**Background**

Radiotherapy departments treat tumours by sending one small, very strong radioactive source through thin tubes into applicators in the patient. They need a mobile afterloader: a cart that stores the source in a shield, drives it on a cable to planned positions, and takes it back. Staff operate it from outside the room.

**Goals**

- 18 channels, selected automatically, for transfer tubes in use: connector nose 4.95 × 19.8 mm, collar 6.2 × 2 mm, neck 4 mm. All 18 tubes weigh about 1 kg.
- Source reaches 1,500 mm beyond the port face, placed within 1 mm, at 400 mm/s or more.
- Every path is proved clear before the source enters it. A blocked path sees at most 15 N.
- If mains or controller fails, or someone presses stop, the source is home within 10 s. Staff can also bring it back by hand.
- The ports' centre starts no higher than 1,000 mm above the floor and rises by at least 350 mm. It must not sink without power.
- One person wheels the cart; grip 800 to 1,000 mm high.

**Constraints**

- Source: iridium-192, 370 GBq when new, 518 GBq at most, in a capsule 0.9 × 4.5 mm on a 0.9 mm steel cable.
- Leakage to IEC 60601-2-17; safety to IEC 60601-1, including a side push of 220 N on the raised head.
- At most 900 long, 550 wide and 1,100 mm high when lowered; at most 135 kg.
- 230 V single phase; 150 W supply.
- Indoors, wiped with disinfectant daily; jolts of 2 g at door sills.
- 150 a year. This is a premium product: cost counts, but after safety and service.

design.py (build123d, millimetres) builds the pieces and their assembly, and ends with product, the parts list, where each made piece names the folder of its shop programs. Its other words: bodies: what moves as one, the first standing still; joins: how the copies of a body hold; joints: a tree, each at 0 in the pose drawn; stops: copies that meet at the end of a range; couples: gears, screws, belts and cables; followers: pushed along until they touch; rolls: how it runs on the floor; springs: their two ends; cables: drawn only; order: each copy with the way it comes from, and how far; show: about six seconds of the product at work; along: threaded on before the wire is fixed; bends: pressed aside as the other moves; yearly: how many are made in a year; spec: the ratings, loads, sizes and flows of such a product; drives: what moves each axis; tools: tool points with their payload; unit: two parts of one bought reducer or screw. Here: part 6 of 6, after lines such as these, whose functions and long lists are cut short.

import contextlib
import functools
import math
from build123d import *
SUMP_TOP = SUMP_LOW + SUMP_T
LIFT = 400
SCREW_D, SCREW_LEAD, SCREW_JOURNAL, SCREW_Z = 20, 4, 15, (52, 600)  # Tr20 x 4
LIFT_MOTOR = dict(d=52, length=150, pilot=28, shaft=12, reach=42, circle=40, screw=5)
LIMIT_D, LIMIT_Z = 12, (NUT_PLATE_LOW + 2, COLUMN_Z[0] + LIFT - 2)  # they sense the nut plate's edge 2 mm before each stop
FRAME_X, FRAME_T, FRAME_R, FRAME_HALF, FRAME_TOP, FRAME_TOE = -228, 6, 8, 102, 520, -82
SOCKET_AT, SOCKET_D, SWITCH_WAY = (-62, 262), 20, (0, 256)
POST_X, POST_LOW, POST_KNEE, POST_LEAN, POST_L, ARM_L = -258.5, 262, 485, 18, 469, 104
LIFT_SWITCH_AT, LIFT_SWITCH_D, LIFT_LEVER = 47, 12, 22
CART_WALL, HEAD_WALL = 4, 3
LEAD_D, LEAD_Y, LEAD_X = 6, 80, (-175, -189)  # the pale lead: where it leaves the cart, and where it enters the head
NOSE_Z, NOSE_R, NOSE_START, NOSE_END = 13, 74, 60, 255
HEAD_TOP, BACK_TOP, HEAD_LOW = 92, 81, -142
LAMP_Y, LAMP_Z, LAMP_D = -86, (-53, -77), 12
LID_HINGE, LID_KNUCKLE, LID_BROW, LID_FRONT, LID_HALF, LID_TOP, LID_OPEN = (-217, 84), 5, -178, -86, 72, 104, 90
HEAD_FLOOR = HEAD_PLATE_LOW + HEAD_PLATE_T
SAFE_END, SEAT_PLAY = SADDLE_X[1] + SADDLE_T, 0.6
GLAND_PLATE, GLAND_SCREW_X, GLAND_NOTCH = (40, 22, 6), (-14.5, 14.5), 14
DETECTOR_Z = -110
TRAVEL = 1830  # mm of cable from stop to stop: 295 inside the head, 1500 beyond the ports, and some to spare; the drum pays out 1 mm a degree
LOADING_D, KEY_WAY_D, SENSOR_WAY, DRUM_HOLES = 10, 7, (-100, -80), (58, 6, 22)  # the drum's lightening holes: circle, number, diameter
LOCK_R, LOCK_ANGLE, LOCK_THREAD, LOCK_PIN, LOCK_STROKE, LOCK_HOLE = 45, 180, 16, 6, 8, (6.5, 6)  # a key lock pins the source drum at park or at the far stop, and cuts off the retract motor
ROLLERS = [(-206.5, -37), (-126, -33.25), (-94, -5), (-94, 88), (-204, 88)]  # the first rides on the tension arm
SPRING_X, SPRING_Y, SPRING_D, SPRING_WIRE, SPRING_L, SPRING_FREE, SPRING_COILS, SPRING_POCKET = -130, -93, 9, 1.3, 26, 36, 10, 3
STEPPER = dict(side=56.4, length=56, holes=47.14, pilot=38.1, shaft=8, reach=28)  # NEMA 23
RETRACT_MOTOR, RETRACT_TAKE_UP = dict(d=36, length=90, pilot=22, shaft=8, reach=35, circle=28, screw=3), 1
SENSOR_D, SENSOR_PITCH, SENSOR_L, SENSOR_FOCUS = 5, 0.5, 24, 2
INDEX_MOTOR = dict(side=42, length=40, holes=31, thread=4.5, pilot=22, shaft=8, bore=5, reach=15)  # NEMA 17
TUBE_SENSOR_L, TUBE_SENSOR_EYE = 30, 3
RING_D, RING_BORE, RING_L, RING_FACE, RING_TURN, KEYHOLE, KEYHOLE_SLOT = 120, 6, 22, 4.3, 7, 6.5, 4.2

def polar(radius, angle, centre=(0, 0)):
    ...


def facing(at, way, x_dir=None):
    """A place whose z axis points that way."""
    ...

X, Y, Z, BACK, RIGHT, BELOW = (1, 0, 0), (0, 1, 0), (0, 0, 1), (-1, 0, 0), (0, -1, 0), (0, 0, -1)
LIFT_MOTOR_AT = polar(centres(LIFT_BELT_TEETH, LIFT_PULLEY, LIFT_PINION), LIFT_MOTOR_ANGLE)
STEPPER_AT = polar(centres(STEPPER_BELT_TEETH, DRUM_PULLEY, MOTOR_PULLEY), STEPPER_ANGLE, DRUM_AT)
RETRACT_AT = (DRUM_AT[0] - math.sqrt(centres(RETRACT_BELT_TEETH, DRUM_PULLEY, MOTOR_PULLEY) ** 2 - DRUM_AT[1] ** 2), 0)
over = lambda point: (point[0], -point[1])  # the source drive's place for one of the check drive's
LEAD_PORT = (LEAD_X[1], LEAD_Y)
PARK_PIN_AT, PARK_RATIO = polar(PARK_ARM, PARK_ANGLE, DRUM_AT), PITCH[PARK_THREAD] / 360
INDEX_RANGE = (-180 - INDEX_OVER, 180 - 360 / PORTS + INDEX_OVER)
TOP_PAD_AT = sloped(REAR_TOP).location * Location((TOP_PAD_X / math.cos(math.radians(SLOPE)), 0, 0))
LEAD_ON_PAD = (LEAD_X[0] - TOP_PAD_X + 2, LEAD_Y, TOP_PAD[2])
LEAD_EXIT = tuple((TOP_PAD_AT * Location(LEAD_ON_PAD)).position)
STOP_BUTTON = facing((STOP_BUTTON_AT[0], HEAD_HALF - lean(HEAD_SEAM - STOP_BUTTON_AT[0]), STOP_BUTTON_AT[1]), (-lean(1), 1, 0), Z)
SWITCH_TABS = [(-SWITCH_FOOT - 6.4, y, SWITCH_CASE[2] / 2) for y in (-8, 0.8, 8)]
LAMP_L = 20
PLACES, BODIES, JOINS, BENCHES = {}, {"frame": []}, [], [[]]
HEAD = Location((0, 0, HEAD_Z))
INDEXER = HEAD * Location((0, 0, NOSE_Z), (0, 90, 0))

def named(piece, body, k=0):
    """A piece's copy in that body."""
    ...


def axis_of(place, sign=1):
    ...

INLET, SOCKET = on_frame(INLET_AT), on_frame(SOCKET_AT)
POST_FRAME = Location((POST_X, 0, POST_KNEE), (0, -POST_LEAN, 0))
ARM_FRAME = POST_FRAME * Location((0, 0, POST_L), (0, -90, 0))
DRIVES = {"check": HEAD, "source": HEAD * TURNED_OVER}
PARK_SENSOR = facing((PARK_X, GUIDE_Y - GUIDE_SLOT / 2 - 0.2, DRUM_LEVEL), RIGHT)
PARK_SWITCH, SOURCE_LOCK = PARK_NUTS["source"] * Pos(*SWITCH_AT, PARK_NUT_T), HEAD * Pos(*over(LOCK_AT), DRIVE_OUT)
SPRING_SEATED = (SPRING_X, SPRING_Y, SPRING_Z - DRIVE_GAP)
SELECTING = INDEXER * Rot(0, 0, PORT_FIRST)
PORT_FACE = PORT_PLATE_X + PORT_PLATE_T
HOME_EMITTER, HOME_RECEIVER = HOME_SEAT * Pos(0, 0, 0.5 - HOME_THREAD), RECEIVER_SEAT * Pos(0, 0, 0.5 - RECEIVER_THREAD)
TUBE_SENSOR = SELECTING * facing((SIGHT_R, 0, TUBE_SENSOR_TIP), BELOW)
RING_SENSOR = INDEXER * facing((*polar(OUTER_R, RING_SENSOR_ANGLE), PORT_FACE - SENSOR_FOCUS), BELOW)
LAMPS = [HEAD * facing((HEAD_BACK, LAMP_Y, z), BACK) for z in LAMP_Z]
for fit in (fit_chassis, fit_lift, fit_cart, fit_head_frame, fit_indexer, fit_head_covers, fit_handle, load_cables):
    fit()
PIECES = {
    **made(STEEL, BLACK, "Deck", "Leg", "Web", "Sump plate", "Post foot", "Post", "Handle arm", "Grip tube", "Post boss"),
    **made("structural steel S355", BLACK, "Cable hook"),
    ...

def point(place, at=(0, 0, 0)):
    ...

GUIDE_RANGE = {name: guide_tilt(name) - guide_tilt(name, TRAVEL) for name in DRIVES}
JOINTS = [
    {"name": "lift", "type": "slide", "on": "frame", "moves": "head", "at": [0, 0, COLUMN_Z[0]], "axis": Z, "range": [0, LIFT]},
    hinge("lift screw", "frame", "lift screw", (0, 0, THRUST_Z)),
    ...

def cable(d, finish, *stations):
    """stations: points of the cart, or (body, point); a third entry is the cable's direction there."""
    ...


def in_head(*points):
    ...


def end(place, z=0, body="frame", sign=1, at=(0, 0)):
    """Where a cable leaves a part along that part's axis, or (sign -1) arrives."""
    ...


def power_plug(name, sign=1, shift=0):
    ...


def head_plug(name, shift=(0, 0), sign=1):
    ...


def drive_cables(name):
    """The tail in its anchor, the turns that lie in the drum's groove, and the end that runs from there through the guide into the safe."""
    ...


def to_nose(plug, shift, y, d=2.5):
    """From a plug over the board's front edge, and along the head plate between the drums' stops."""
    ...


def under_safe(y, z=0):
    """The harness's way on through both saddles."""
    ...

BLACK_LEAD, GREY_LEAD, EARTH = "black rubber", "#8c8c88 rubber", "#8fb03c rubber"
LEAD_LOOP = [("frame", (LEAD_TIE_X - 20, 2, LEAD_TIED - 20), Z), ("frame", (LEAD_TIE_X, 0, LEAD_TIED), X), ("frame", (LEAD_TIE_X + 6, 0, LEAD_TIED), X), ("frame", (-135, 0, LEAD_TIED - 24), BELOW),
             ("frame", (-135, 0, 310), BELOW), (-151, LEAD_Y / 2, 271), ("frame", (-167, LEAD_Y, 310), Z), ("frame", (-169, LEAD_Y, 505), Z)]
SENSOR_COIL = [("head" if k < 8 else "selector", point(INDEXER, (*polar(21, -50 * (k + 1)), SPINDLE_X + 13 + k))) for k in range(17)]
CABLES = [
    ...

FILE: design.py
    cable(5, BLACK_LEAD, power_plug("motor"), (-165, 92, 288), (-55, 92, 285), ("frame", (*LIFT_MOTOR_AT, SUMP_TOP + LIFT_MOTOR["length"]), BELOW)),
    cable(5, GREY_LEAD, end(SOCKET, -18, sign=-1), (-188, -55, 270), (-172, -25, 305), power_plug("console", -1)),
    cable(3, BLACK_LEAD, ("frame", (0, -91, LIMIT_Z[0]), RIGHT), (0, -104, 122), (0, -97, 142), (-4, -95, 200), (-30, -92, 268), (-120, -45, 292), (-185, -14, 302), power_plug("limits", -1)),
    cable(3, BLACK_LEAD, ("frame", (0, -91, LIMIT_Z[1]), RIGHT), (-8, -106, 498), (-50, -95, 420), (-120, -45, 320), (-185, -10, 304), power_plug("limits", -1, 1)),
    cable(3, BLACK_LEAD, end(ARM_FRAME, LIFT_SWITCH_AT - 5, sign=-1), point(ARM_FRAME, (0, 0, 18)), point(POST_FRAME, (-2, 0, POST_L - 12)), point(POST_FRAME, (0, 0, POST_L - 70)), point(POST_FRAME, (0, 0, 30)), (POST_X, 0, POST_KNEE - 30),
          (POST_X, 0, 285), (POST_X + 4, 0, 259), (FRAME_X - 10, 0, 254), (FRAME_X + 3, *SWITCH_WAY), ("frame", (-213, 1, 260), X), ("frame", (-200, 2, 261), X), ("frame", (-189, 4, 271.5), Z), ("frame", (-200, 6, 282), BACK), power_plug("handle", -1)),
    cable(LEAD_D, "#d8d6d0 rubber", power_plug("lead"), (-184, 48, 376), (-182, 20, 440), *LEAD_LOOP, ("frame", point(TOP_PAD_AT, (*LEAD_ON_PAD[:2], -CART_WALL)), axis_of(TOP_PAD_AT)),
          ("frame", LEAD_EXIT, axis_of(TOP_PAD_AT)), *[(*s, Z) for s in in_head((*LEAD_PORT, HEAD_LOW - 4), (*LEAD_PORT, HEAD_FLOOR + GLAND_PLATE[2] + 22))], *in_head((-209.5, 69, -70)), (*in_head((-230, 58, -92))[0], BELOW), head_plug("lead", sign=-1)),
    *[cable(4, BLACK_LEAD, head_plug(name), *in_head((-274, 25 * side, -86), (-271, 8 * side, -66), (-271, 4.5 * side, -44), (-271, 4.5 * side, -26), (-268, 12 * side, 0)), (*in_head((-262, side * (STEPPER_AT[1] - STEPPER["side"] / 2), 12))[0], (0, side, 0)))
      for name, side in (("source", -1), ("check", 1))],
    cable(3, BLACK_LEAD, head_plug("retract"), *in_head((-274, 0, -44), (-274, 0, 30)), (*in_head((RETRACT_AT[0] - RETRACT_MOTOR["d"] / 2 + 0.5, 0, 48))[0], X)),
    *[cable(2.5, GREY_LEAD, head_plug("encoders", (0, shift)), *in_head((-184, 43 + shift, -90), (-170 + shift / 4, 66 + shift / 3, -87), (x - 14, 82, -86), (x, 99, -66), (x, 103.5, -38), (x, 103.5, 0), (x, 103.5, 38), (x, 94, 47), *way), *last)
      for shift, x, way, last in ((10, -135, [(-135, 70, 46), (-139.4, 44.6, 46)], []), (0, -125, [(-124, 40, 45), (-128, -5, 45), (-139.4, -23.4, 46)], []),
                                  (-10, -115, [(-106, 84, 47), (*over(SENSOR_WAY), 36), (-92, 72, 20), (-83, 61, 15.5)], [end(DRIVES["source"] * PARK_SENSOR, SENSOR_L, "head", -1)]))],
    cable(2.5, GREY_LEAD, head_plug("park"), *in_head((-196, -63, -89), (-170, -76, -80), (-118, -82, -68), (-102, -81, -52), (*SENSOR_WAY, -36), (-92, -72, -20), (-83, -61, -15.5)), end(HEAD * PARK_SENSOR, SENSOR_L, "head", -1)),
    cable(3, BLACK_LEAD, end(PARK_SWITCH * facing(SWITCH_TABS[0], BACK), body="source park nut"), ("source park nut", point(HEAD, (-88, -81, -106)), RIGHT), ("source park nut", point(HEAD, (-107, -100, -104)), BACK),
          *in_head((-165, -92, -88)), (*in_head((-203, -70, -83))[0], (-3, 2, 0)), head_plug("switch", sign=-1)),  # a wide loop, as it flexes with the nut
    cable(3, BLACK_LEAD, head_plug("lock"), *in_head((-243, -61, -89), (-216, -76, -78), (-194, -97, -62), (-190, -103, -38), (-190, -103, 0), (-190, -103, 38), (-190, -93, 48), (-194, -62, 47)), end(SOURCE_LOCK * facing((0, 0, 7), RIGHT), 9.5, "head", -1)),
    cable(3, BLACK_LEAD, head_plug("stop"), *in_head((-195, 60, -90), (-177, 70, -80), (-168, 97, -62), (-168, 103, -38), (-168, 103, 0), (-168, 103.5, 38), (-169, 93, 49)),
          ("head", point(HEAD, (-170, 78, 53)), RIGHT), ("head", point(HEAD, (-182, 66, 57)), BACK), end(HEAD * STOP_BUTTON, -28, "head")),
    *[cable(2.5, BLACK_LEAD, head_plug("lamps", (shift, 0)), *in_head((-258 + shift, -62, -90), (-244, -76, z - 9), (-254, LAMP_Y, z - 1)), end(lamp, -LAMP_L, "head")) for lamp, z, shift in zip(LAMPS, LAMP_Z, (2.5, -2.5))],
    cable(4, BLACK_LEAD, *to_nose("index", 0, 7, 4), *under_safe(6), *in_head((112, 5, -32)), (*in_head((130, 0, NOSE_Z - INDEX_MOTOR["side"] / 2))[0], Z)),
    cable(2.5, GREY_LEAD, *to_nose("nose", -13.75, -10), *in_head((-98, -8, -110), (-71, -4, -95), (-30, 0, -104)), (*in_head((SAFE_END - 8, 0, DETECTOR_Z))[0], X)),
    cable(2.5, GREY_LEAD, *to_nose("nose", -7.5, -7), *under_safe(-7), *in_head((98, -22, -20), (98, -27, 25), (98, -16, 54), (97, -3, 54)), end(HOME_EMITTER, SENSOR_L, "head", -1)),
    cable(2.5, GREY_LEAD, *to_nose("nose", -1.25, -4), *under_safe(-4, 3), *in_head((95, -1, -32)), end(HOME_RECEIVER, SENSOR_L, "head", -1)),
    cable(2.5, GREY_LEAD, *to_nose("nose", 6.25, -1), *under_safe(-2), *in_head((140, -3, -33), (160, -3, -32), (200, -2, -36)), end(RING_SENSOR, SENSOR_L, "head", -1)),
    cable(2.5, GREY_LEAD, *to_nose("nose", 13.75, 2), *under_safe(1), *in_head((140, 2, -30), (160, 2, -29), (172, 0, -26), (178, -8, -13)), *SENSOR_COIL,
          *[("selector", point(SELECTING, at)) for at in ((*polar(26, 34), 202), (*polar(30, 12), 215))], end(TUBE_SENSOR, TUBE_SENSOR_L, "selector", -1)),
    *[run for name in DRIVES for run in drive_cables(name)],
]

product = {
    "name": "Mobile HDR brachytherapy afterloader, 18 channels",
    "yearly": 150,
    "pieces": PIECES,
    "bodies": BODIES,
    "joins": JOINS,
    "joints": JOINTS,
    "stops": [{"joint": "lift", "at": 0, "between": ["Nut plate-1", "Bearing cartridge-1"]}, {"joint": "lift", "at": LIFT, "between": ["Nut plate-1", "Cap screw M6x10-1"]},
              *[{"joint": name, "at": at, "between": [named("Park cam", f"{name} drum", k), named("Park nut", f"{name} park nut")]} for name, ends in (("check", (0, TRAVEL)), ("source", (TRAVEL, 0))) for k, at in enumerate(ends)],
              *[{"joint": f"{name} knob", "at": angle, "between": [named("Crank knob", f"{name} knob"), named("Crank pin", f"{name} crank")]} for name in DRIVES for angle in (0, 90)],
              *[{"joint": "indexer", "at": angle, "between": ["Index dog-1", "Index stop pin-1"]} for angle in INDEX_RANGE],
              *[{"joint": "source lock", "at": at, "between": ["Lock plunger-1", "Lock body-1"]} for at in (0, LOCK_STROKE)],
              {"joint": "lid", "at": LID_OPEN, "between": ["Lid-1", "Middle cover-1"]},
              *[{"joint": "lock", "at": angle, "between": ["Lock ring-1", "Ring stop pin-1"]} for angle in (0, RING_TURN)]],
    "couples": [
        {"follows": "lift screw", "drive": "lift", "ratio": -360 / SCREW_LEAD, "between": ["Lead screw-1", "Lead nut-1"], "unit": True},
        {"follows": "lift rotor", "drive": "lift screw", "between": ["Lift pinion-1", "Lift pulley-1"], "belt": "Lift belt-1"},
        *[{"follows": f"{name} park nut", "drive": name, "ratio": PARK_RATIO, "between": [named("Park nut", f"{name} park nut"), named("Park screw", f"{name} drum")]} for name in DRIVES],
        *[{"follows": f"{name} guide", "drive": name, "ratio": GUIDE_RANGE[name] / TRAVEL, "between": [named("Guide pin", f"{name} guide"), named("Drum", f"{name} drum")]} for name in DRIVES],
        *[{"follows": f"{name} rotor", "drive": drum, "between": [named("Motor pulley", f"{name} rotor"), named("Drum pulley", f"{drum} pulleys", k)], "belt": f"{name.title()} belt-1"}
          for name, drum, k in (("source", "source", 0), ("retract", "source", 1), ("check", "check", 0))],
        *[{"follows": f"{name} roller {k}", "drive": name, "between": [f"Roller-{n * len(ROLLERS) + k}", f"Drum-{n + 1}"], "belt": f"Band-{n + 1}", "crossed": True}
          for n, name in enumerate(DRIVES) for k in range(1, len(ROLLERS) + 1)],
    ],
    "followers": [{"joint": "switch lever", "between": ["Park switch lever-1", named("Park cam", "source drum", 1)], "toward": 1}],
    "springs": [{"copy": f"Tension spring-{k}", "from": ["head", point(frame, SPRING_SEATED)], "to": [f"{name} arm", point(frame * Pos(0, SPRING_L), SPRING_SEATED)]} for k, (name, frame) in enumerate(DRIVES.items(), 1)],
    "bends": [[f"Band-{k + 1}", f"{part}-{k * len(ROLLERS) + 1}"] for k in range(len(DRIVES)) for part in ("Roller", "Roller stud")],
    "drives": [
        {"joint": "lift", "by": ["Lift motor-1", "Lift motor shaft-1"], "rated": 1700, "peak": 2500, "speed": 15},  # 1.6 N m x 2 on a 4 mm lead, at 35 %
        {"joint": "source", "by": ["Stepper-1", "Stepper shaft-1"], "rated": 1.5, "peak": 3, "speed": 500},  # winding in; paying out, each drum's clutch slips at 0.6 N m
        {"joint": "check", "by": ["Stepper-2", "Stepper shaft-2"], "rated": 1.5, "peak": 3, "speed": 500},
        {"joint": "indexer", "by": ["Index motor-1", "Index motor shaft-1"], "rated": 0.2, "peak": 0.4, "speed": 180},
    ],
    "tools": [{"on": "Port plate-1", "at": point(INDEXER, (0, 0, PORT_FACE)), "payload_kg": 1}],  # 18 transfer tubes
    "rolls": {"along": X, "wheels": [["right wheel", "Tyre-1"], ["left wheel", "Tyre-2"], ["right castor", "Castor wheel-1"], ["left castor", "Castor wheel-2"]]},
    "cables": CABLES,
    "order": BENCHES[0],
    "show": [
        {"move": {"roll": 250}, "seconds": 1},
        {"move": {"lift": 300, "lock": RING_TURN, "lid": LID_OPEN}, "seconds": 1.5},
        {"move": {"indexer": 100}, "seconds": 0.5},
        {"move": {"check": TRAVEL}, "seconds": 0.8}, {"move": {"check": 0}, "seconds": 0.8},
        {"move": {"source": TRAVEL}, "seconds": 0.8}, {"move": {"source": 0}, "seconds": 0.8},
        {"move": {"source lock": LOCK_STROKE}, "seconds": 0.3},
        {"move": {"lift": 0, "lid": 0, "indexer": 0}, "seconds": 1.2},
    ],
    "spec": {"grams": 120000, "size": [800, 460, 985], "volts": 230, "watts": 150},
}
